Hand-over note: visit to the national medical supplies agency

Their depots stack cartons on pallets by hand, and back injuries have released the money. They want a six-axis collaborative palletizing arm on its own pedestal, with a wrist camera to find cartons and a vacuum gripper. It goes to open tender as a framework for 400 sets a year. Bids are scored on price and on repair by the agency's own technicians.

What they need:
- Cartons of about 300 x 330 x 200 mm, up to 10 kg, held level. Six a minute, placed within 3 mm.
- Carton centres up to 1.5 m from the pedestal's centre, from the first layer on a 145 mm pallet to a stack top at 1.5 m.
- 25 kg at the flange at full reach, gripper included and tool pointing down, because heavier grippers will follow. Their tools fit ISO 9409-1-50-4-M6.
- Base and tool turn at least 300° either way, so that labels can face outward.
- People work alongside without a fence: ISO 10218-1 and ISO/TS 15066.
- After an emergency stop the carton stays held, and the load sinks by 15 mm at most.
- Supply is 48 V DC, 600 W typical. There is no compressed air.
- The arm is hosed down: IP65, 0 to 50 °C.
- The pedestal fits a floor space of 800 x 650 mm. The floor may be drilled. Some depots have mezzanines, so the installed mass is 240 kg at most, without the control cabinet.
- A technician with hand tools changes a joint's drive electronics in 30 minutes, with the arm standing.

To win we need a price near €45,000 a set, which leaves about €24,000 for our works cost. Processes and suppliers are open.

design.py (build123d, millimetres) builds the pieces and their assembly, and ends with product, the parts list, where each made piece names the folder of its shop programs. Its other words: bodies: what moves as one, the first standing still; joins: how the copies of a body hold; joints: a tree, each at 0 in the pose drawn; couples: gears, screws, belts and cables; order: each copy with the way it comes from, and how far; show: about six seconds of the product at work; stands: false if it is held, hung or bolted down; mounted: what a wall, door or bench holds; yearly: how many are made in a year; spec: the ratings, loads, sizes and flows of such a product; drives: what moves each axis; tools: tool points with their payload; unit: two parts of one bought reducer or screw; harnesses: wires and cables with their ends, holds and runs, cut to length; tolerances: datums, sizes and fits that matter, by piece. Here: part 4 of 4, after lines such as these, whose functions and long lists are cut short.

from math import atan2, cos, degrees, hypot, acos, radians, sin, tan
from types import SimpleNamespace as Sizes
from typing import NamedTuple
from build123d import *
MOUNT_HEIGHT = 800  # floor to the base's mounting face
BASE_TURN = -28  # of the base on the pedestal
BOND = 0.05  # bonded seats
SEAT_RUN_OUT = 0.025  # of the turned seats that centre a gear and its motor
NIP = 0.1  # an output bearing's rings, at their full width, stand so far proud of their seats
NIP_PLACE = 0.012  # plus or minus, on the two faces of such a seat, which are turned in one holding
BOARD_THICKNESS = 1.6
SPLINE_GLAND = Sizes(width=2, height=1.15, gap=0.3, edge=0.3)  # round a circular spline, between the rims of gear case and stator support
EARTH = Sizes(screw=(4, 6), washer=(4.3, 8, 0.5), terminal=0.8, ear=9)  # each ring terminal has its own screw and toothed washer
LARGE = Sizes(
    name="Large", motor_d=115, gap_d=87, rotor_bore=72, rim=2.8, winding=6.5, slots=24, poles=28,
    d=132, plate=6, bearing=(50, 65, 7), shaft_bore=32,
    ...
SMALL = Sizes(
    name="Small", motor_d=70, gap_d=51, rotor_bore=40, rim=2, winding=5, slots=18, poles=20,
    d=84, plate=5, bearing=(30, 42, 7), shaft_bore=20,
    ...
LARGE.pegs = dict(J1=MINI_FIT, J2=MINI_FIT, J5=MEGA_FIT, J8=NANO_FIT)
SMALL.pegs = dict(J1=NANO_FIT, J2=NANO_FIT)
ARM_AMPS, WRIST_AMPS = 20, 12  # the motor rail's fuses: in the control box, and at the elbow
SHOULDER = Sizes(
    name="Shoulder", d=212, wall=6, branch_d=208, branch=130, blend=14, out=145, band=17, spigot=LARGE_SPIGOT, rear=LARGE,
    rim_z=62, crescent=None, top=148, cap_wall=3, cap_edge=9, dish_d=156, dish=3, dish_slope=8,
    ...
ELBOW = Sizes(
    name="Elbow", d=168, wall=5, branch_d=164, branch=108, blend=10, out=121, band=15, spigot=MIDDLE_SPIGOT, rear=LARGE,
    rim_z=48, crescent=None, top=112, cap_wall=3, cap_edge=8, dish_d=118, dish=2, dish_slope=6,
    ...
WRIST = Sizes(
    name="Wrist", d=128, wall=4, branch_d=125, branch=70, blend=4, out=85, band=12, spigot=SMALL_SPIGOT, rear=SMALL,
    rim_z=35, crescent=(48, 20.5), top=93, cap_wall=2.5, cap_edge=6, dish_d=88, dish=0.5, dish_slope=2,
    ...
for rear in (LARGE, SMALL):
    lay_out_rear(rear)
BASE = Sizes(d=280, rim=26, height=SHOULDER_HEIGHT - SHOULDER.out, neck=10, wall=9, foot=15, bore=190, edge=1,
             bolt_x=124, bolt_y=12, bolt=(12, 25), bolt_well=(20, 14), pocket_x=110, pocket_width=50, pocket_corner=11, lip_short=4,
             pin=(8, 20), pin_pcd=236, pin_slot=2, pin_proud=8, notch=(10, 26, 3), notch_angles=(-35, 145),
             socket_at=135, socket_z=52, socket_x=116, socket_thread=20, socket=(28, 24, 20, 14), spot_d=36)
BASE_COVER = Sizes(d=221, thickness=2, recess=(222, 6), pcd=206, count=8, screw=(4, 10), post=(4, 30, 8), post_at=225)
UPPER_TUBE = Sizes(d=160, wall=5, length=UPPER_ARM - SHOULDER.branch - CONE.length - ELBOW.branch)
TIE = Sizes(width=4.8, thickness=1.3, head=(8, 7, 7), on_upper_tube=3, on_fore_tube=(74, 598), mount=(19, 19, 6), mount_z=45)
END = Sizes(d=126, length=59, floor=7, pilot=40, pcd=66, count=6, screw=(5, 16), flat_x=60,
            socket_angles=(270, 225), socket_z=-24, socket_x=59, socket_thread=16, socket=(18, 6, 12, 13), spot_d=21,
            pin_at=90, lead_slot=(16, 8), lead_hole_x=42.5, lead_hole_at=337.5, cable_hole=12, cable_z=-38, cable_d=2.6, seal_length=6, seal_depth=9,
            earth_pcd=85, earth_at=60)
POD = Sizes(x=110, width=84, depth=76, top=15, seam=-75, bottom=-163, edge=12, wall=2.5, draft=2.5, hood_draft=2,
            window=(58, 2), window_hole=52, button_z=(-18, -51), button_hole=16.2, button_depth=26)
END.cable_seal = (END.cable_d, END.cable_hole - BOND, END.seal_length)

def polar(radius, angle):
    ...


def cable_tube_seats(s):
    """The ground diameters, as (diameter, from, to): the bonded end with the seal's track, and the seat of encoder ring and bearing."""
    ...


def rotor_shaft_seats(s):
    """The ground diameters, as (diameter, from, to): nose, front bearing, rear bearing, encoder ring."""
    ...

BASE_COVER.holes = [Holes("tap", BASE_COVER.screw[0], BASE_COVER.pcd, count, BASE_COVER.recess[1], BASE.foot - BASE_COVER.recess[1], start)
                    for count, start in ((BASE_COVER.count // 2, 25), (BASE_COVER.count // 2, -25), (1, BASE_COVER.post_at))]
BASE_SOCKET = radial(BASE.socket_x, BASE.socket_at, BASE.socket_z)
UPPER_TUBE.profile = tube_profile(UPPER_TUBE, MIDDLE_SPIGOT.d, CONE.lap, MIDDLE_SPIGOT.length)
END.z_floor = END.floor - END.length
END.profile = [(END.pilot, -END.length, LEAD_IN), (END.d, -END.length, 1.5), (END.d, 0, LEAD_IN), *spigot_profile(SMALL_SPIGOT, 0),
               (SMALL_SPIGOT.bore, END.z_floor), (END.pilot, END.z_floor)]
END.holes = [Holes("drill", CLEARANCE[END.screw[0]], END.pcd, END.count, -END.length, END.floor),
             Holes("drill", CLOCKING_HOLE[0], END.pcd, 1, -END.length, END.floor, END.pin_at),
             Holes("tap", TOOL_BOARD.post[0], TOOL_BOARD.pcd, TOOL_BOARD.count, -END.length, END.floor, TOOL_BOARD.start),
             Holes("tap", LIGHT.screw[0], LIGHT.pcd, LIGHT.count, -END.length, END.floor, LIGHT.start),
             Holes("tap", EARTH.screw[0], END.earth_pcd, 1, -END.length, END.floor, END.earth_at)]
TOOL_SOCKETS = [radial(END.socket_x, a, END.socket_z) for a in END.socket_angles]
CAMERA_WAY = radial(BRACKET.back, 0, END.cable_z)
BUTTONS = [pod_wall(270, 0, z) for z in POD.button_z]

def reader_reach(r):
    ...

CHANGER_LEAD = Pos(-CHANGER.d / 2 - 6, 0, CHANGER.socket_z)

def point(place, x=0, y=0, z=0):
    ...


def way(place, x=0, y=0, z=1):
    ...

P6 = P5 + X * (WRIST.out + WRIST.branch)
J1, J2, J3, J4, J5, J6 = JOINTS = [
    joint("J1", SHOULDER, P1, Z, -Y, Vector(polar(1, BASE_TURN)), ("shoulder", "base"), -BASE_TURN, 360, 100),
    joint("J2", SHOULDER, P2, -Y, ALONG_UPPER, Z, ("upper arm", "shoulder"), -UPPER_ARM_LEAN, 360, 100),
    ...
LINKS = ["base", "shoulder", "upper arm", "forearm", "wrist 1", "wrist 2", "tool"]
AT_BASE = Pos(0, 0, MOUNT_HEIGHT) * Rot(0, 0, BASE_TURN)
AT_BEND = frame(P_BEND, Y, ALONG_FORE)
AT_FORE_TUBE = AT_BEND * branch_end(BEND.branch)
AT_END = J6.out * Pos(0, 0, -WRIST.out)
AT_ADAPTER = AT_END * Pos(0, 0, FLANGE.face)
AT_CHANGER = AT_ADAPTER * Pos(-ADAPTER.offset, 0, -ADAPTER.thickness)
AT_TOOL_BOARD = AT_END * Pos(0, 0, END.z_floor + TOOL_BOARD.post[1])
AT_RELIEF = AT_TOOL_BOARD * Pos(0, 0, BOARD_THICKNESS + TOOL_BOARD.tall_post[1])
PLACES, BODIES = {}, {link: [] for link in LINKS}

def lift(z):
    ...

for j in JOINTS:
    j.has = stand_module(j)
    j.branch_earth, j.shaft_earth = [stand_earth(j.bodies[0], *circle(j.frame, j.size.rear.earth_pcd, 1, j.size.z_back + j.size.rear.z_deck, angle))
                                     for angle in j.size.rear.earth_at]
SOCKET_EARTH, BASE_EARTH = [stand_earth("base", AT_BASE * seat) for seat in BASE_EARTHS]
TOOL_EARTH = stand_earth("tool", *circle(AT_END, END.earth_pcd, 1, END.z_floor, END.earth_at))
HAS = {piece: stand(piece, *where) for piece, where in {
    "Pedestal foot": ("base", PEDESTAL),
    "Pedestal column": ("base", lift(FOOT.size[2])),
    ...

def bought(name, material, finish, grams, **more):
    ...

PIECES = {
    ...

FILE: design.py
    "Upper arm cable tie": bought("cable tie 4.8 x 600, nylon, 220 N", "PA6", "black plastic", 4, flexible=True),
    "Forearm cable tie": bought("cable tie 4.8 x 450, nylon, 220 N", "PA6", "black plastic", 3, flexible=True)}


def fit(d, z, size, position=None, ra=0.8):
    """A round seat; position is its run-out to the datums."""
    return {"at": [d / 2, 0, z], "size": size, "ra": ra, **({"position": position} if position else {})}


def level(d, z, place=0.03):
    return {"at": [*polar(d / 2, 7), z], "place": place}


def drawing(face, *features):
    """The datums are this face and the first feature."""
    return {"general": "ISO 2768-mK", "datums": [face["at"], features[0]["at"]], "features": list(features)}

def module_fits(s):
    """The seats that centre the gear's three members on the output bearing, and the faces that set nip, O-ring and encoder gap."""
    r, (bore, outside, _), ring = s.rear, s.bearing, s.spline[0]
    z_face, z_seat = s.z_bearing + NIP, (s.z_bearing + s.z_shoulder) / 2
    nose, front, back, track, tube_seat = [(d, z1 - 2) for d, _, z1 in rotor_shaft_seats(s)[:3] + cable_tube_seats(s)]
    drawings = {
        "gear case": drawing(level(outside + 2, z_face, NIP_PLACE), fit(outside, z_seat, "H6"), level(outside - 4, s.z_shoulder, NIP_PLACE),
                             fit(ring, s.z_spline + 2, "H6", SEAT_RUN_OUT), level(ring - 3, s.z_spline), level(ring + 2, s.z_gland)),
        "output hub": drawing(level(bore - 3, z_face, NIP_PLACE), fit(bore, z_seat, "h6"), level(bore + 4, s.z_shoulder, NIP_PLACE),
                              fit(s.boss[0], s.z_cup + 1.5, "h6", SEAT_RUN_OUT), level(s.boss[1], s.z_cup), fit(r.tube[1] + BOND, z_seat, "H7", 0.03)),
        "stator support": drawing(level(ring - 3, s.z_support), fit(ring, s.z_support - 2, "H6"), level(ring + 2, s.z_gland + SPLINE_GLAND.height),
                                  fit(s.nose_bearing[1], s.z_floor - 2, "H6", SEAT_RUN_OUT), level(s.nose_bearing[1] - 3, s.z_nose_bearing),
                                  fit(r.motor_d + BOND, s.z_stack + 5, "H7", SEAT_RUN_OUT), level(r.motor_d + 2, s.z_back)),
        "rotor shaft": drawing(level(s.nose_bearing[0] + 2, s.z_floor), fit(*front, "js5", ra=0.4), fit(*nose, "h6", 0.01, 0.4), fit(*back, "js5", 0.01, 0.4),
                               level(s.nose_seal[0] - 2.5, s.z_nose), level(r.ring_seat + 1, s.z_back + r.z_ring, 0.05)),
        "cable tube": drawing(level(r.tube[0] + 1, s.z_bearing), fit(*track, "h7", ra=0.4), fit(*tube_seat, "js6", 0.02, 0.4))}
    return {f"{s.name} {role}": d for role, d in drawings.items()}


def end_plate_fits(r):
    return drawing(level(r.d - 1, 0), fit(r.motor_d + BOND, -0.7, "h6"), fit(r.bearing[1], -1, "H6", SEAT_RUN_OUT), level(r.brake_d - 2, r.plate))


TOLERANCES = {**module_fits(SHOULDER), **module_fits(ELBOW), **module_fits(WRIST), **{f"{r.name} end plate": end_plate_fits(r) for r in (LARGE, SMALL)},
              "together": [["Upper arm cone", "Upper arm tube"]]}


# ================================================================ joins and order of assembly
# Lip seals, spring pins and m6 dowels bring their own oversize, and are drawn at their holes' size
MODULE_JOINS = [
    ("motor stator", "stator support", "glue"), ("motor rotor", "rotor shaft", "glue"), ("cable tube", "output hub", "glue"),
    ("front bearing inner ring", "rotor shaft", "press"), ("rear bearing inner ring", "rotor shaft", "press"),
    ("tube bearing outer ring", "carrier", "glue"), ("shaft seal", "stator support", "press"), ("output seal", "retainer", "press"),
    ("clocking pin", "output flange", "press"), ("guard ring", "output hub", "press"), ("band", "output flange", "press"),
    ("tube seal", "rotor shaft", "press"), ("thermal pad", "carrier", "glue"), ("case pin", "gear case", "press"), ("hub pin", "output hub", "press")]
JOINS = [
    *[[name, j.has[b][0], how] for j in JOINTS for a, b, how in MODULE_JOINS for name in j.has[a]],
    ["Pedestal column-1", "Pedestal foot-1", "weld"], ["Pedestal head-1", "Pedestal column-1", "weld"],  # MAG fillets
    ["Upper arm tube-1", "Upper arm cone-1", "glue"],  # structural epoxy over the lap
    ["Cone band-1", "Upper arm cone-1", "press"], ["Upper arm band-1", "Upper arm tube-1", "press"],
    *[[name, "Forearm tube-1", "press"] for name in HAS["Forearm band"]],
    *[[name, "Forearm tube-1", "tie"] for name in HAS["Forearm cable tie"]], ["Upper arm cable tie-1", "Upper arm tube-1", "tie"],
    *[[name, "Adapter plate-1", "press"] for name in HAS["Base dowel"] + HAS["Step block dowel"]],
    *[[name, "Upper arm tube-1", "press"] for name in HAS["Upper arm dowel"]],
    *[[name, "Gripper adapter-1", "press"] for name in HAS["Tool dowel"]], ["Camera cable seal-1", "End module-1", "glue"],
    [*HAS["Clocking pin"], "Tool flange-1", "press"], ["Camera window-1", "Camera hood-1", "glue"], ["Tie mount-1", "Upper arm tube-1", "glue"]]


def put(names, side, travel):
    return {"put": names, "from": side, "travel": travel}


def group(name, first, *steps):
    return {"group": name, "steps": [{"put": first}, *steps]}


def driven(names, travel=25):
    """Each screw, socket or button in a step of its own, along its own axis."""
    return [put([name], way(PLACES[name.rpartition("-")[0]][int(name.rpartition("-")[2]) - 1]), travel) for name in names]


def earthed(*earths):
    return [put(names, way(e.seat), 120) for e in earths for names in (e.washer, e.screw)]


def module_order(j):
    """Both motor bearings are pressed onto the shaft by their inner rings, and slide into their bores. The shaft goes in before the stator
    and is held by its nose; the stack then enters its own seat before it reaches the magnets."""
    has, length = j.has, j.size.out + j.size.top

    def names(role):
        if role.startswith("@"):
            return [f"@{j.name} {role[1:]}"]
        return has.get(role) or [name for key in has if key.startswith(role) and "screw" not in key for name in has[key]]

    def rear(*roles):
        return [put(names(role), way(j.frame), length) for role in roles]

    def front(*roles):
        return [put(names(role), way(j.frame, z=-1), length) for role in roles]

    bracket = [put(HAS[piece], way(j.frame), length) for piece in ("Elbow cap bracket", "Elbow cap bracket screw")]
    return [
        group(f"{j.name} shaft", has["rotor shaft"], *rear("motor rotor", "rear bearing"), *front("front bearing", "tube seal")),
        group(f"{j.name} end plate", has["end plate"], *front("shim")),
        group(f"{j.name} output", has["output hub"], *rear("cable tube", "flexspline", "flexspline screw"), *front("output bearing", "hub pin")),
        group(f"{j.name} retainer", has["retainer"], *rear("output seal")),
        group(f"{j.name} flange", has["output flange"], *front("clocking pin", "seam O-ring")),
        group(f"{j.name} carrier", has["carrier"], *rear("tube bearing", "board post", "thermal pad"), *front("encoder reader", "reader screw")),
        group(f"{j.name} cartridge", has["stator support"],
              *rear("shaft seal", "@shaft", "motor stator", "@end plate", "pillar", "brake", "brake screw", "motor encoder ring"),
              *driven(has["motor ring screw"], 15),
              *front("wave generator", "wave generator screw", "circular spline", "spline O-ring", "gear case", "spline screw", "@output"),
              *rear("case pin", "output encoder ring"), *driven(has["output ring screw"], 15)),
        group(f"{j.name} module", has["housing"], *rear("short post"), *(bracket if j is J3 else rear("long post")),
              *front("@cartridge", "case O-ring", "@retainer", "case screw", "@flange", "flange screw", "guard ring"),
              *rear("@carrier", "carrier screw", "drive board", "board screw"), *(earthed(j.branch_earth) if j is not J3 else []))]


def band_on(names):
    """A band waits beside its seam, and is stretched over the screws once they are in; "threaded" is the nearest word"""
    return {"put": names, "in_place": "threaded"}


def mount(j):
    """The module goes onto what stands, by its output (J1, J2) or its branch."""
    return put([f"@{j.name} module"], way(j.frame) if j in (J1, J2) else way(j.spigot, z=-1), 40)


def close_seam(j):
    return [*driven(j.has["seam screw"]), band_on(j.has["band"])]


def from_above(*pieces, travel=120):
    return [put(HAS.get(piece, [piece]), [0, 0, 1], travel) for piece in pieces]


def from_below(*pieces, travel=120):
    return [put(HAS.get(piece, [piece]), [0, 0, -1], travel) for piece in pieces]


OUTWARD = way(AT_END, 1, 0, 0)
ORDER = [
    {"put": HAS["Pedestal foot"]}, *from_above("Pedestal column", "Pedestal head"), *from_above("Shroud", travel=MOUNT_HEIGHT),
    group("top", HAS["Top plate"], *from_below("Upper ring", "Lower ring", "Ring sleeve", "Ring washer", "Ring screw")),
    *from_above("@top", "Adapter plate", "Column screw", "Base dowel", "Step block dowel"), *driven(HAS["Shroud screw"]),
    group("base", HAS["Base"], {"put": HAS["Base cable post"], "path": [[0, 0, 10], [*polar(-60, BASE_TURN + BASE_COVER.post_at), 0], [0, 0, 150]]},
          *from_below("Base gasket", "Base cover", "Base cover screw")),
    *from_above("@base", "Base bolt", "Step block", "Clamp strap", "Clamp screw", travel=160), *driven(HAS["Base socket"], 50),
    *earthed(SOCKET_EARTH, BASE_EARTH),
    *[step for j in JOINTS for step in module_order(j)],
    mount(J1), *close_seam(J1), mount(J2), *close_seam(J2),
    group("upper arm", HAS["Upper arm cone"], put(HAS["Upper arm tube"], way(J2.spigot), 60), *driven(HAS["Upper arm dowel"]),
          put(HAS["Tie mount"], way(J2.spigot), 70)),
    put(HAS["Shoulder seam O-ring"], way(J2.spigot), 40), put(["@upper arm"], way(J2.spigot), 40), *driven(HAS["Cone screw"]), band_on(HAS["Cone band"]),
    put(HAS["Elbow seam O-ring"], way(J2.spigot), 40), mount(J3), *driven(HAS["Upper arm screw"]), band_on(HAS["Upper arm band"]),
    *earthed(J3.branch_earth),
    # The forearm is built round J4's wires on the bench; they then hang out of its elbow, straight before J3's hollow shaft.
    group("forearm", ["@J4 module"], put(HAS["Wrist seam O-ring"][1:], way(J4.spigot), 40), put(HAS["Forearm tube"], way(J4.spigot), 40),
          *driven(HAS["Forearm tip screw"]), put(HAS["Wrist seam O-ring"][:1], way(J4.spigot), 40), put(HAS["Forearm elbow"], way(J4.spigot), 50),
          *driven(HAS["Forearm root screw"]), band_on(HAS["Forearm band"])),
    put(["@forearm"], way(AT_BEND), 40), *close_seam(J3),
    mount(J5), *close_seam(J4), mount(J6), *close_seam(J5),
    group("hood", HAS["Camera hood"], *from_above("Camera window")),
    group("camera", HAS["Camera bracket"], put(HAS["Camera"] + HAS["Camera light"], [0, 0, -1], 120), *from_above("Camera screw"),
          *from_below("@hood"), *driven(HAS["Camera cover screw"][2:])),
    group("camera cover", HAS["Camera cover"], *driven(HAS["Button"], 40), put(HAS["Button nut"], way(AT_END * BUTTONS[0], z=-1), 30)),
    group("tool flange", HAS["Tool flange"], *from_above("Clocking pin")),
    group("end module", HAS["End module"], *from_below("Light board", "Light board screw"),
          *from_below("Light ring gasket-1", "Light ring", "Light ring gasket-2", "@tool flange"),
          *from_above("Tool flange screw"), *earthed(TOOL_EARTH), *from_above("Tool board post", "Tool board", "Strain relief post"), *driven(HAS["Tool socket"]),
          put(["@camera"], OUTWARD, 40), put(HAS["Camera bracket screw"], OUTWARD, 40), {"put": HAS["Camera cable seal"], "in_place": "poured"},
          *from_above("Strain relief plate", "Tool board screw", "Tool grommet"),
          *from_above("@camera cover"), *driven(HAS["Camera cover screw"][:2])),
    *from_below("@end module"), *close_seam(J6), *earthed(*[j.shaft_earth for j in JOINTS]),
    *[put(j.has[role], way(j.frame), j.size.top) for j in JOINTS for role in ("grommet", "cap gasket", "cap", "sealing washer", "cap screw")],
    *driven(HAS["Elbow cap side washer"] + HAS["Elbow cap side screw"]),
    group("adapter", HAS["Gripper adapter"], *from_above("Tool dowel-1"), *from_below("Tool dowel-2")),
    group("gripper", HAS["Gripper cover"] + HAS["Gripper body"], *from_below("Suction cup")),
    *from_below("@adapter", "Gripper adapter screw", "Tool changer", "Tool changer screw", "@gripper"), *driven(HAS["Tool changer set screw"], 40),
    {"put": HAS["Upper arm cable tie"] + HAS["Forearm cable tie"], "in_place": "tied"}, *from_below("Carton")]

# ================================================================ wiring
# Four 48 V rails come from the control box through the base socket, with one return:
# - the motor rail, 20 A lasting and 60 A for seconds, behind the box's slow 20 A fuse; the elbow's board feeds the wrists through 12 A.
#   The box's brake chopper stays on the arm's side of its contactors. J1 and J2 weaken their field above 68 degrees a second,
#   and give 71 V if they coast at full speed: all parts on this rail bear 80 V or more.
# - AUX_48V stays on in a stop: logic, encoders, light, camera and gripper, which so keeps its load.
# - STOP_A alone feeds the brakes, and STOP_B alone the gates. Either one, cut, takes the torque off and closes all brakes,
#   with no processor in the way, and no motor can feed them. These three rails have a 2 A fuse each in the box.
# The large motors take 28 A lasting and 46 A at peak, the small ones 9 and 19 A.
# Protective earth comes in at the base socket, to the base's lug, and goes on from carrier to carrier with the motor rail's copper section,
# so that no bearing lies in its way. The box ties the return to it: a wire that touches the frame blows its fuse.
# The bus runs from board to board through the hollow shafts, with a loop of slack where two modules meet; all of it unplugs under each cap.
# Each pole is several loose fine-stranded PTFE wires, with a contact each, so that they bear the twist and no single break opens the return.
# Degrees a metre along the shaft alone, from the worst pose, and what the wire bears: J1 and J2 1740 of 2020, J3 1470 of 2990, J4 to J6 3310 of 3440.
# CAN and the camera's Ethernet are each a pair that is twisted from plug to plug, with 20 mm lay, and laid up in the bus,
# so that one bundle passes each cable tube; the camera's passes each drive board by, through a plug pair that is taped to it.
# The tool's thin bundle runs straight along J6's axis from grommet to grommet, in a loose spiral wrap.
# In each joint the drive board's bridge feeds the motor at J5, its switches the brake at J6, and its RS-485 port reads the encoder at J7.
# The tool board makes 24 V, 2 A, and serves the two tool sockets at J3 and J4, camera and buttons at J5, and the light ring at J6.
AUX = [("AUX_48V", "orange", 1.3), ("GND", "black", 1.3)]
CAN = [("CAN_H", "yellow", 0.05), ("CAN_L", "green", 0.05)]
STOPS = [("STOP_A", "violet", 0.5), ("STOP_B", "grey", 0.1)]  # the six brakes lift with 1.8 A, and are then held at half voltage
ETHERNET = [("CAM_P", "white", 0.02), ("CAM_N", "blue", 0.02)]
PE = ("PE", "green-yellow", 0)
SERIAL = [("RS485_A", "white", 0.02), ("RS485_B", "green", 0.02)]
TOOL_LINES = [[("TOOL_24V", "brown", 1.5), *[(f"DI{k}", "white", 0.01) for k in range(3)], *[(f"DO{k}", "grey", 0.1) for k in range(3)], ("GND", "blue", 1.5)],
              [("TOOL_24V", "brown", 1.5), *SERIAL, ("AI", "grey", 0.01), ("GND", "blue", 1.5)]]

# A pole of the motor rail, or its earth: wire, how many of them, amps in all.
ARM_POWER = Sizes(wire="AWG18 PTFE flex", count=3, amps=ARM_AMPS)
FOREARM_POWER = Sizes(wire="AWG22 PTFE flex", count=4, amps=WRIST_AMPS)
WRIST_POWER = Sizes(wire="AWG24 PTFE flex", count=4, amps=WRIST_AMPS)
CONTROL_WIRE = "AWG24 PTFE flex"
PAIR_WIRE = "AWG26 PTFE flex twisted"
PAIRS = {"CAN": CAN, "camera": ETHERNET}

# Free lengths; a section's tails are those of control, earth and power, and then those of CAN and camera.
LARGE.leads = Sizes(motor=85, brake=65, encoder=70, shaft=(30, 110, 32, 50, 70), branch=(62, 38, 54, 80, 85), gauge="AWG16", pitch=3.2, to_a_phase=2)
SMALL.leads = Sizes(motor=75, brake=65, encoder=52, shaft=(30, 80, 27, 38, 55), branch=(55, 28, 45, 72, 85), gauge="AWG18", pitch=2.5, to_a_phase=1)
WRIST_FEED = 46
TOOL_LEADS = Sizes(bus=(20, 75, None, 28, 29), socket=60, light=52, seal=35, fork=31, camera=60, key=80, gripper=400)
TRUNKS = Sizes(earth=75, lug=125, socket=160, base=440, shoulder=430, upper_arm=760, elbow=125, forearm=1075, wrist=280, tool=174)
# The camera's plug pair on a drive board, as radius and angle; and the pairs' ways from the branch, as (radius, angle, height over the board).
LARGE.link, LARGE.over_rim = (54, 299), {"CAN": [(71, 16, -4), (64, 27, 12)], "camera": [(71, -14, -4), (62, -30, 7)]}
SMALL.link, SMALL.over_rim = (42, 282), {"CAN": [(50, 22, -3), (48, 42, 12)], "camera": [(50, -12, -3), (48, -20, 7), (42, -45, 7)]}
INWARD = (0, 0, -1)
# The loops of slack, in a branch's spigot.
WRIST_LOOP = [(36, 3, -20), (18, 22, -18), (-10, 26, -14), (-20, 6, -2), (-4, 0, 12)]
SLACK = {"J1": [(35, 25, -40), (0, 45, -15), (-20, 15, 5), (0, 0, 25)], "J5": WRIST_LOOP, "J6": WRIST_LOOP}


def behind(j, radius=0, angle=0, z=0):
    """A place behind a joint's motor, with x pointing outward."""
    return j.frame * Rot(0, 0, angle) * Pos(radius, 0, j.size.z_back + z)


def board_rim(r):
    return max(r.board_d, r.d + 2) / 2


def plug(board, ref, **more):
    return {"board": board[0], "ref": ref, **more}


def lead(copy, place, pitch, out=(1, 0, 0), kind="lead"):
    return {"on": copy, "by": kind, "at": point(place), "out": way(place, *out), "row": way(place, 0, 1, 0), "pitch": pitch}


def wires(start, end, size, *nets, first=(1, 1)):
    return [[net, f"{start}.{first[0] + k}", f"{end}.{first[1] + k}", f"{size} {colour}", amps] for k, (net, colour, amps) in enumerate(nets)]


def harness(name, after, ends, runs, wire_list, holds=None):
    return {"name": name, "after": after, "ends": ends, "holds": holds or {}, "runs": runs, "wires": wire_list}


def joint_leads(j):
    """Motor, brake and encoder come with their leads, which are plugged in once the drive board is on."""
    r, rim = j.size.rear, board_rim(j.size.rear)

    def unit(name, role, place, pitch, ref, by, *nets):
        ends = {"board": plug(j.has["drive board"], ref, after=on_bench(j)), name: lead(j.has[role][0], place, pitch)}
        return harness(f"{j.name} {name}", j.has[role][0], ends, [[name, getattr(r.leads, name), *map(point, by), "board"]], wires("board", name, *nets))

    def round_the_rim(angle):
        return [behind(j, rim + 4, angle, r.z_deck), behind(j, rim + 3, angle, r.z_board + 10)]

    return [
        unit("motor", "motor stator", behind(j, r.motor_d / 2 - r.rim, r.motor_at, -5), r.leads.pitch, "J5",
             [behind(j, rim + 7, r.motor_at, z) for z in (r.plate + 3, r.z_carrier)], f"{r.leads.gauge} silicone",
             *[(f"MOTOR_{phase}", colour, r.amps / r.leads.to_a_phase) for phase, colour in zip("UVW", ("red", "white", "black"))] * r.leads.to_a_phase),
        unit("brake", "brake body", behind(j, r.brake_d / 2, r.brake_at, r.z_brake_end - 4), 1.5, "J6", round_the_rim(r.brake_at),
             "AWG26 PTFE", ("BRAKE_48V", "red", r.brake_amps), ("BRAKE", "blue", r.brake_amps)),
        unit("encoder", "encoder reader", behind(j, reader_reach(r), r.reader_at, r.z_reader + 1), 1, "J7", round_the_rim(r.reader_at),
             "AWG28 PTFE", ("+5V", "red", 0.05), ("GND", "black", 0.05), *SERIAL)]


def earth_ring(earth):
    return {"on": earth.screw[0], "by": f"ring M{EARTH.screw[0]}", "at": point(earth.seat), "out": way(earth.seat, 0, 1, 0), "row": way(earth.seat),
            "after": earth.screw[0]}


def link_plug(j, side, **more):
    """One half of the camera's plug pair; side is 1 for the half that comes through the branch."""
    r = j.size.rear
    place = behind(j, *r.link, r.z_board + BOARD_THICKNESS + 2.5)
    return {"on": j.has["drive board"][0], "by": "PicoBlade 2", "at": point(place), "out": way(place, 0, side, 0), "row": way(place, 1, 0, 0),
            "after": j.has["grommet"][0], **more}


def bus_end(name, hold, way_out, ends, lengths, by):
    """One end of a section: from its hold, each tail goes by its places to its plug or terminal."""
    roles = ("control", "earth", "power", *PAIRS)
    return Sizes(name=name, hold=hold, way=way_out,
                 tails={role: Sizes(name=f"{name} {role}", end=end, pin=1, start=name, length=length, way=[point(p) for p in by.get(role, ())])
                        for role, end, length in zip(roles, ends, lengths) if end})


def in_grommet(name, place):
    return {"by": name, "at": point(place, z=BOARD_THICKNESS / 2), "along": way(place), "after": name}


def at_shaft(j):
    """At a drive board that the section reaches through the hollow shaft; the elbow's board feeds it from its fused socket."""
    r, board, after, k = j.size.rear, j.has["drive board"], j.has["grommet"][0], JOINTS.index(j)
    before, beyond = JOINTS[k:k + 2] if j in (J1, J2) else JOINTS[k - 1:k + 1]
    ends = [plug(board, "J3", after=after), earth_ring(j.shaft_earth), j is not J6 and plug(board, "J8" if j is J3 else "J1", after=after),
            plug(board, "J9", after=after), link_plug(j, -1, mates=f"Bus {before.name} to {beyond.name}.{j.name} camera")]
    lengths = [WRIST_FEED if j is J3 and n == 2 else length for n, length in enumerate(r.leads.shaft)]
    to_earth = [behind(j, share * r.earth_pcd / 2, r.earth_at[1] + turn, r.z_board + z) for share, turn, z in ((0.4, 30, 9), (0.8, 32, 9), (1, 27, 2))]
    way_out = [point(j.frame, z=z) for z in (0, j.size.z_hub - 2)]
    return bus_end(j.name, in_grommet(after, behind(j, z=r.z_board)), way_out, ends, lengths, {"earth": to_earth})


def at_branch(j):
    """At a drive board that the section reaches through the housing's branch; it is tied to a pillar, or in the link close by."""
    r, board, rim, tied = j.size.rear, j.has["drive board"], board_rim(j.size.rear), j is not J3
    after = on_bench(j) if tied else f"@{j.name} module"
    beside = point(behind(j, r.pillar_pcd / 2, 0, r.plate), r.pillar[3] / 2 + r.bundle / 2 + 1, 0, r.pillar[1] / 2)
    hold = {"at": beside, "along": way(j.frame), **({"tie": j.has["pillar"][0]} if tied else {})}
    way_out = [point(j.spigot, *p) for p in SLACK.get(j.name, [(0, 0, 5)])]
    by = {"control": [behind(j, rim + 3, 6, r.z_deck), behind(j, rim + 3, 12, r.z_board + 10)], "power": [behind(j, rim + 5, 0, r.z_deck)],
          **{kind: [behind(j, radius, angle, r.z_board + z) for radius, angle, z in places] for kind, places in r.over_rim.items()}}
    ends = [plug(board, "J4", after=after), earth_ring(j.branch_earth), plug(board, "J2", after=after), plug(board, "J10", after=after), link_plug(j, 1)]
    return bus_end(j.name, hold, way_out, ends, r.leads.branch, by)


def bus_section(a, b, after, length, power=None, by=(), tie=None, **cover):
    """The bus from one board to the next. tie: a hold on the way, and the length beyond it.
    The tool takes neither the motor rail nor the stop channels."""
    def lines(role, size, nets, pin=0):
        return wires(a.tails[role].name, b.tails[role].name, size, *nets, first=(a.tails[role].pin + pin, b.tails[role].pin + pin))

    if power:
        plus, amps = "WRIST_48V>+48V" if a.name == J3.name else "+48V", round(power.amps / power.count, 1)
        poles = [("GND", "black", amps)] * power.count + [(plus, "red", amps)] * power.count
        bus = (lines("control", CONTROL_WIRE, AUX[:1]) + lines("control", CONTROL_WIRE, STOPS, 4) + lines("power", power.wire, poles)
               + lines("earth", power.wire, [PE]) * power.count)
    else:
        bus = lines("control", CONTROL_WIRE, AUX) + lines("earth", CONTROL_WIRE, [PE])
    bus += [wire for role, nets in PAIRS.items() for wire in lines(role, PAIR_WIRE, nets)]
    holds = {name: hold for name, hold in ((a.name, a.hold), (b.name, b.hold), ("tie", tie and tie[0])) if hold}
    tails = [*a.tails.items(), *b.tails.items()]
    trunk = [a.name if a.hold else a.tails["control"].name, length, *a.way, *by, *(("tie", tie[1]) if tie else ()), *reversed(b.way), b.name]
    runs = [{"via": trunk, **cover},
            *[{"via": [t.start, t.length, *t.way, t.name], **({"cover": "twisted"} if role in PAIRS else {})} for role, t in tails if t.start]]
    return harness(f"Bus {a.name} to {b.name}", after, {t.name: t.end for _, t in tails}, runs, bus, holds)


def on_bench(j):
    """At the end of a module's own assembly, while its branch is still open."""
    return j.has["board screw"][0]


SOCKET_BACK = AT_BASE * BASE_SOCKET * lift(-BASE.socket[-1])
# The socket comes with its leads; each of its two power pins has three.
SOCKET_PINS = Sizes(power=[(x, y) for y in (-4, 4) for x in (1.5, 3.5, 5.5)], control=[(-1, 2 * k - 5) for k in range(6)],
                    CAN=[(-4.5, 2), (-4.5, 4)], camera=[(-4.5, -4), (-4.5, -2)], earth=[(6, 0)])
SOCKET_PINS.bus = SOCKET_PINS.power + SOCKET_PINS.control + SOCKET_PINS.CAN + SOCKET_PINS.camera


def base_socket(pins):
    return {**lead("Base socket-1", SOCKET_BACK, 5, INWARD), "pins": {str(k + 1): point(SOCKET_BACK, *p) for k, p in enumerate(pins)}}


def socket_tail(role):
    return Sizes(name="socket", end=base_socket(SOCKET_PINS.bus), pin=SOCKET_PINS.bus.index(getattr(SOCKET_PINS, role)[0]) + 1, start=None)


def tool_plug(ref):
    return plug(HAS["Tool board"], ref, after="Tool socket-2")


ON_BASE_POST = {"tie": "Base cable post-1", "at": point(PLACES["Base cable post"][0], -LARGE.bundle - 1, 0, 20),
                "along": way(PLACES["Base cable post"][0], 0, 1, 0)}
ON_TIE_MOUNT = {"tie": "Tie mount-1", "at": point(PLACES["Tie mount"][0], UPPER_TUBE.d / 2 - UPPER_TUBE.wall - TIE.mount[2] - (LARGE.bundle + 1) / 2),
                "along": way(J2.spigot), "after": "@upper arm"}
AT_BASE_SOCKET = Sizes(name="base", hold=None, way=[], tails={
    **{role: socket_tail(role) for role in ("power", "control", *PAIRS)},
    "earth": Sizes(name="base earth", end=earth_ring(BASE_EARTH), pin=1, start="tie", length=TRUNKS.lug, way=[])})
AT_TOOL = bus_end("tool", in_grommet("Tool grommet-2", AT_RELIEF), [],
                  [tool_plug("J2"), earth_ring(TOOL_EARTH), None, tool_plug("J7"), tool_plug("J1")], TOOL_LEADS.bus,
                  {"earth": [AT_TOOL_BOARD * Pos(*polar(radius, END.earth_at + 35), z) for radius, z in ((20, 17), (END.earth_pcd / 2, 4))]})
FOREARM_WAY = [point(AT_BEND, 0, 0, -75), point(AT_BEND, 30, 0, -35), point(AT_FORE_TUBE, -20)]

# The gripper's lead hangs in its loop under the wrist and returns to the serial tool socket, instead of going on along the arm,
# where it could not follow the axes' full turns
LEAD_LOOP = [point(Pos(P6), *step) for step in ((-165, 52, -218), (-222, 50, -210), (-240, 0, -170), (-190, -60, -118))]
LEAD_SOCKET = AT_END * TOOL_SOCKETS[1] * lift(END.socket[1])

HARNESSES = [
    *[unit for j in JOINTS for unit in joint_leads(j)],
    harness("Base earth", "Base socket-1", {"socket": base_socket(SOCKET_PINS.earth), "lug": earth_ring(SOCKET_EARTH)}, [["socket", TRUNKS.earth, "lug"]],
            wires("socket", "lug", "2.5 mm2 PTFE flex", PE)),
    bus_section(AT_BASE_SOCKET, at_shaft(J1), "Base socket-1", TRUNKS.socket, ARM_POWER, tie=(ON_BASE_POST, TRUNKS.base)),
    bus_section(at_branch(J1), at_shaft(J2), on_bench(J1), TRUNKS.shoulder, ARM_POWER),
    bus_section(at_branch(J2), at_branch(J3), on_bench(J2), TRUNKS.upper_arm, ARM_POWER, tie=(ON_TIE_MOUNT, TRUNKS.elbow), cover="braid"),
    bus_section(at_shaft(J3), at_branch(J4), on_bench(J4), TRUNKS.forearm, FOREARM_POWER, FOREARM_WAY, cover="braid"),
    bus_section(at_shaft(J4), at_branch(J5), on_bench(J5), TRUNKS.wrist, WRIST_POWER),
    bus_section(at_shaft(J5), at_branch(J6), on_bench(J6), TRUNKS.wrist, WRIST_POWER),
    bus_section(at_shaft(J6), AT_TOOL, TOOL_EARTH.screw[0], TRUNKS.tool, cover="spiral"),
    *[harness(f"Tool socket {k + 1}", name,
              {"board": plug(HAS["Tool board"], f"J{k + 3}"), "socket": lead(name, AT_END * TOOL_SOCKETS[k] * lift(-END.socket[-1]), 1.3, INWARD)},
              [["socket", TOOL_LEADS.socket, "board"]], wires("board", "socket", "AWG26 PTFE", *TOOL_LINES[k])) for k, name in enumerate(HAS["Tool socket"])],
    harness("Light", "Light board-1",
            {"board": plug(HAS["Tool board"], "J6", after="Tool socket-2"), "light": plug(HAS["Light board"], "J1", out=way(AT_END))},
            [["light", TOOL_LEADS.light, point(AT_END, *polar(END.lead_hole_x, END.lead_hole_at), END.cable_z), "board"]],
            wires("board", "light", "AWG28 PTFE", ("LAMPS", "white", 0.03), *[(colour.upper(), colour, 0.01) for colour in ("blue", "green", "red")])),
    harness("Camera and buttons", "@camera",
            {"board": plug(HAS["Tool board"], "J5", fitted_in_place=True), "camera": lead("Camera-1", PLACES["Camera"][0], 1.2, (0, 0, 1)),
             **{f"key {k}": lead(name, PLACES["Button"][k] * lift(-POD.button_depth), 4, INWARD, "solder") for k, name in enumerate(HAS["Button"])}},
            [["board", TOOL_LEADS.seal, "seal", TOOL_LEADS.fork, "fork"], ["fork", TOOL_LEADS.camera, "camera"],
             *[["fork", TOOL_LEADS.key, f"key {k}"] for k in range(2)]],
            wires("board", "camera", "AWG28 PTFE", ("CAM_24V", "red", 0.25), ("GND", "black", 0.25), *ETHERNET)
            + [w for k in range(2) for w in wires("board", f"key {k}", "AWG28 PTFE", (f"KEY{k}", "grey", 0.01), ("GND", "black", 0.01), first=(5 + 2 * k, 1))],
            {"fork": {"at": point(AT_END * CAMERA_WAY, z=6), "along": OUTWARD},
             "seal": {"by": "Camera cable seal-1", "at": point(PLACES["Camera cable seal"][0], z=END.cable_seal[2] / 2), "along": OUTWARD}}),
    {"name": "Gripper lead", "after": "@gripper", "runs": [["changer", TOOL_LEADS.gripper, *LEAD_LOOP, "plug"]],
     "ends": {"changer": lead("Tool changer-1", AT_CHANGER * CHANGER_LEAD, 1, (-1, 0, 0)),
              "plug": {"on": "Tool socket-2", "by": "M12 8", "at": point(LEAD_SOCKET), "out": way(LEAD_SOCKET)}},
     "cables": [{"kind": "5x0.25 grey robot cable", "d": 5, "from": "plug", "to": "changer",
                 "cores": [[net, str(k + 1), str(k + 1), colour, amps] for k, (net, colour, amps) in enumerate(TOOL_LINES[1])]}]}]

product = {
    "name": "Six-axis collaborative palletizing robot arm",
    "yearly": 400,
    "pieces": PIECES,
    "bodies": BODIES,
    "joins": JOINS,
    # No axis has a hard stop: the controller keeps these ranges, and keeps the links off each other and off the pedestal.
    "joints": [
        *[{"name": j.name, "type": "hinge", "on": on, "moves": moves, "at": point(j.frame, z=j.size.z_bearing + j.size.bearing[2] / 2),
           "axis": way(j.frame), "range": [-j.limit - j.angle, j.limit - j.angle]} for j, on, moves in zip(JOINTS, LINKS, LINKS[1:])],
        *[{"name": f"{j.name} rotor", "type": "hinge", "on": j.bodies[0], "moves": f"{j.name} rotor", "at": point(j.frame, z=j.size.z_stack),
           "axis": way(j.frame)} for j in JOINTS]],
    # The cup turns against the wave generator; at J1 and J2 it is the housing that moves.
    "couples": [{"follows": f"{j.name} rotor", "drive": j.name, "ratio": j.size.ratio * (1 if j in (J1, J2) else -1),
                 "between": j.has["wave generator"] + j.has["flexspline"], "unit": True} for j in JOINTS],
    # Rated: motor torque x ratio x 0.75, within the gears' limits for mean torque (1096, 586 and 140 N m); peak: their repeated peak.
    "drives": [{"joint": j.name, "by": j.has["motor stator"] + j.has["motor rotor"], "rated": j.size.rated, "peak": j.size.peak,
                "speed": j.speed, "brake": True} for j in JOINTS],
    "tools": [{"on": "Tool flange-1", "at": point(AT_ADAPTER), "payload_kg": 25}],
    "harnesses": HARNESSES,
    "tolerances": TOLERANCES,
    "order": ORDER,
    "show": [{"move": {"J2": 12, "J3": 8, "J4": 20}, "seconds": 1},
             {"move": {"J1": -100, "J2": 0, "J3": 25, "J4": 25, "J5": 15, "J6": 180}, "seconds": 1.5},
             {"move": {"J2": -32, "J3": 12, "J4": -20, "J5": 0}, "seconds": 1.2},
             {"light": True, "seconds": 0.3},
             {"move": {"J1": -40, "J2": 15, "J3": -10, "J4": 5, "J5": -15, "J6": -180}, "seconds": 1.7},
             {"move": {"J1": 0, "J2": 0, "J3": 0, "J4": 0, "J5": 0, "J6": 0}, "seconds": 1}],
    "stands": False,
    "mounted": ["Pedestal foot-1"],  # by four M16 floor anchors
    # IP65 holds from the base cover to the tool flange; the pod's covers only shield a camera and buttons that are sealed as sold
    "spec": {"grams": 81600 + 130000, "volts": 48, "watts": 600, "ip": 65, "celsius": [0, 50], "mates": [["Tool flange-1", "PCD 50"]]},
}
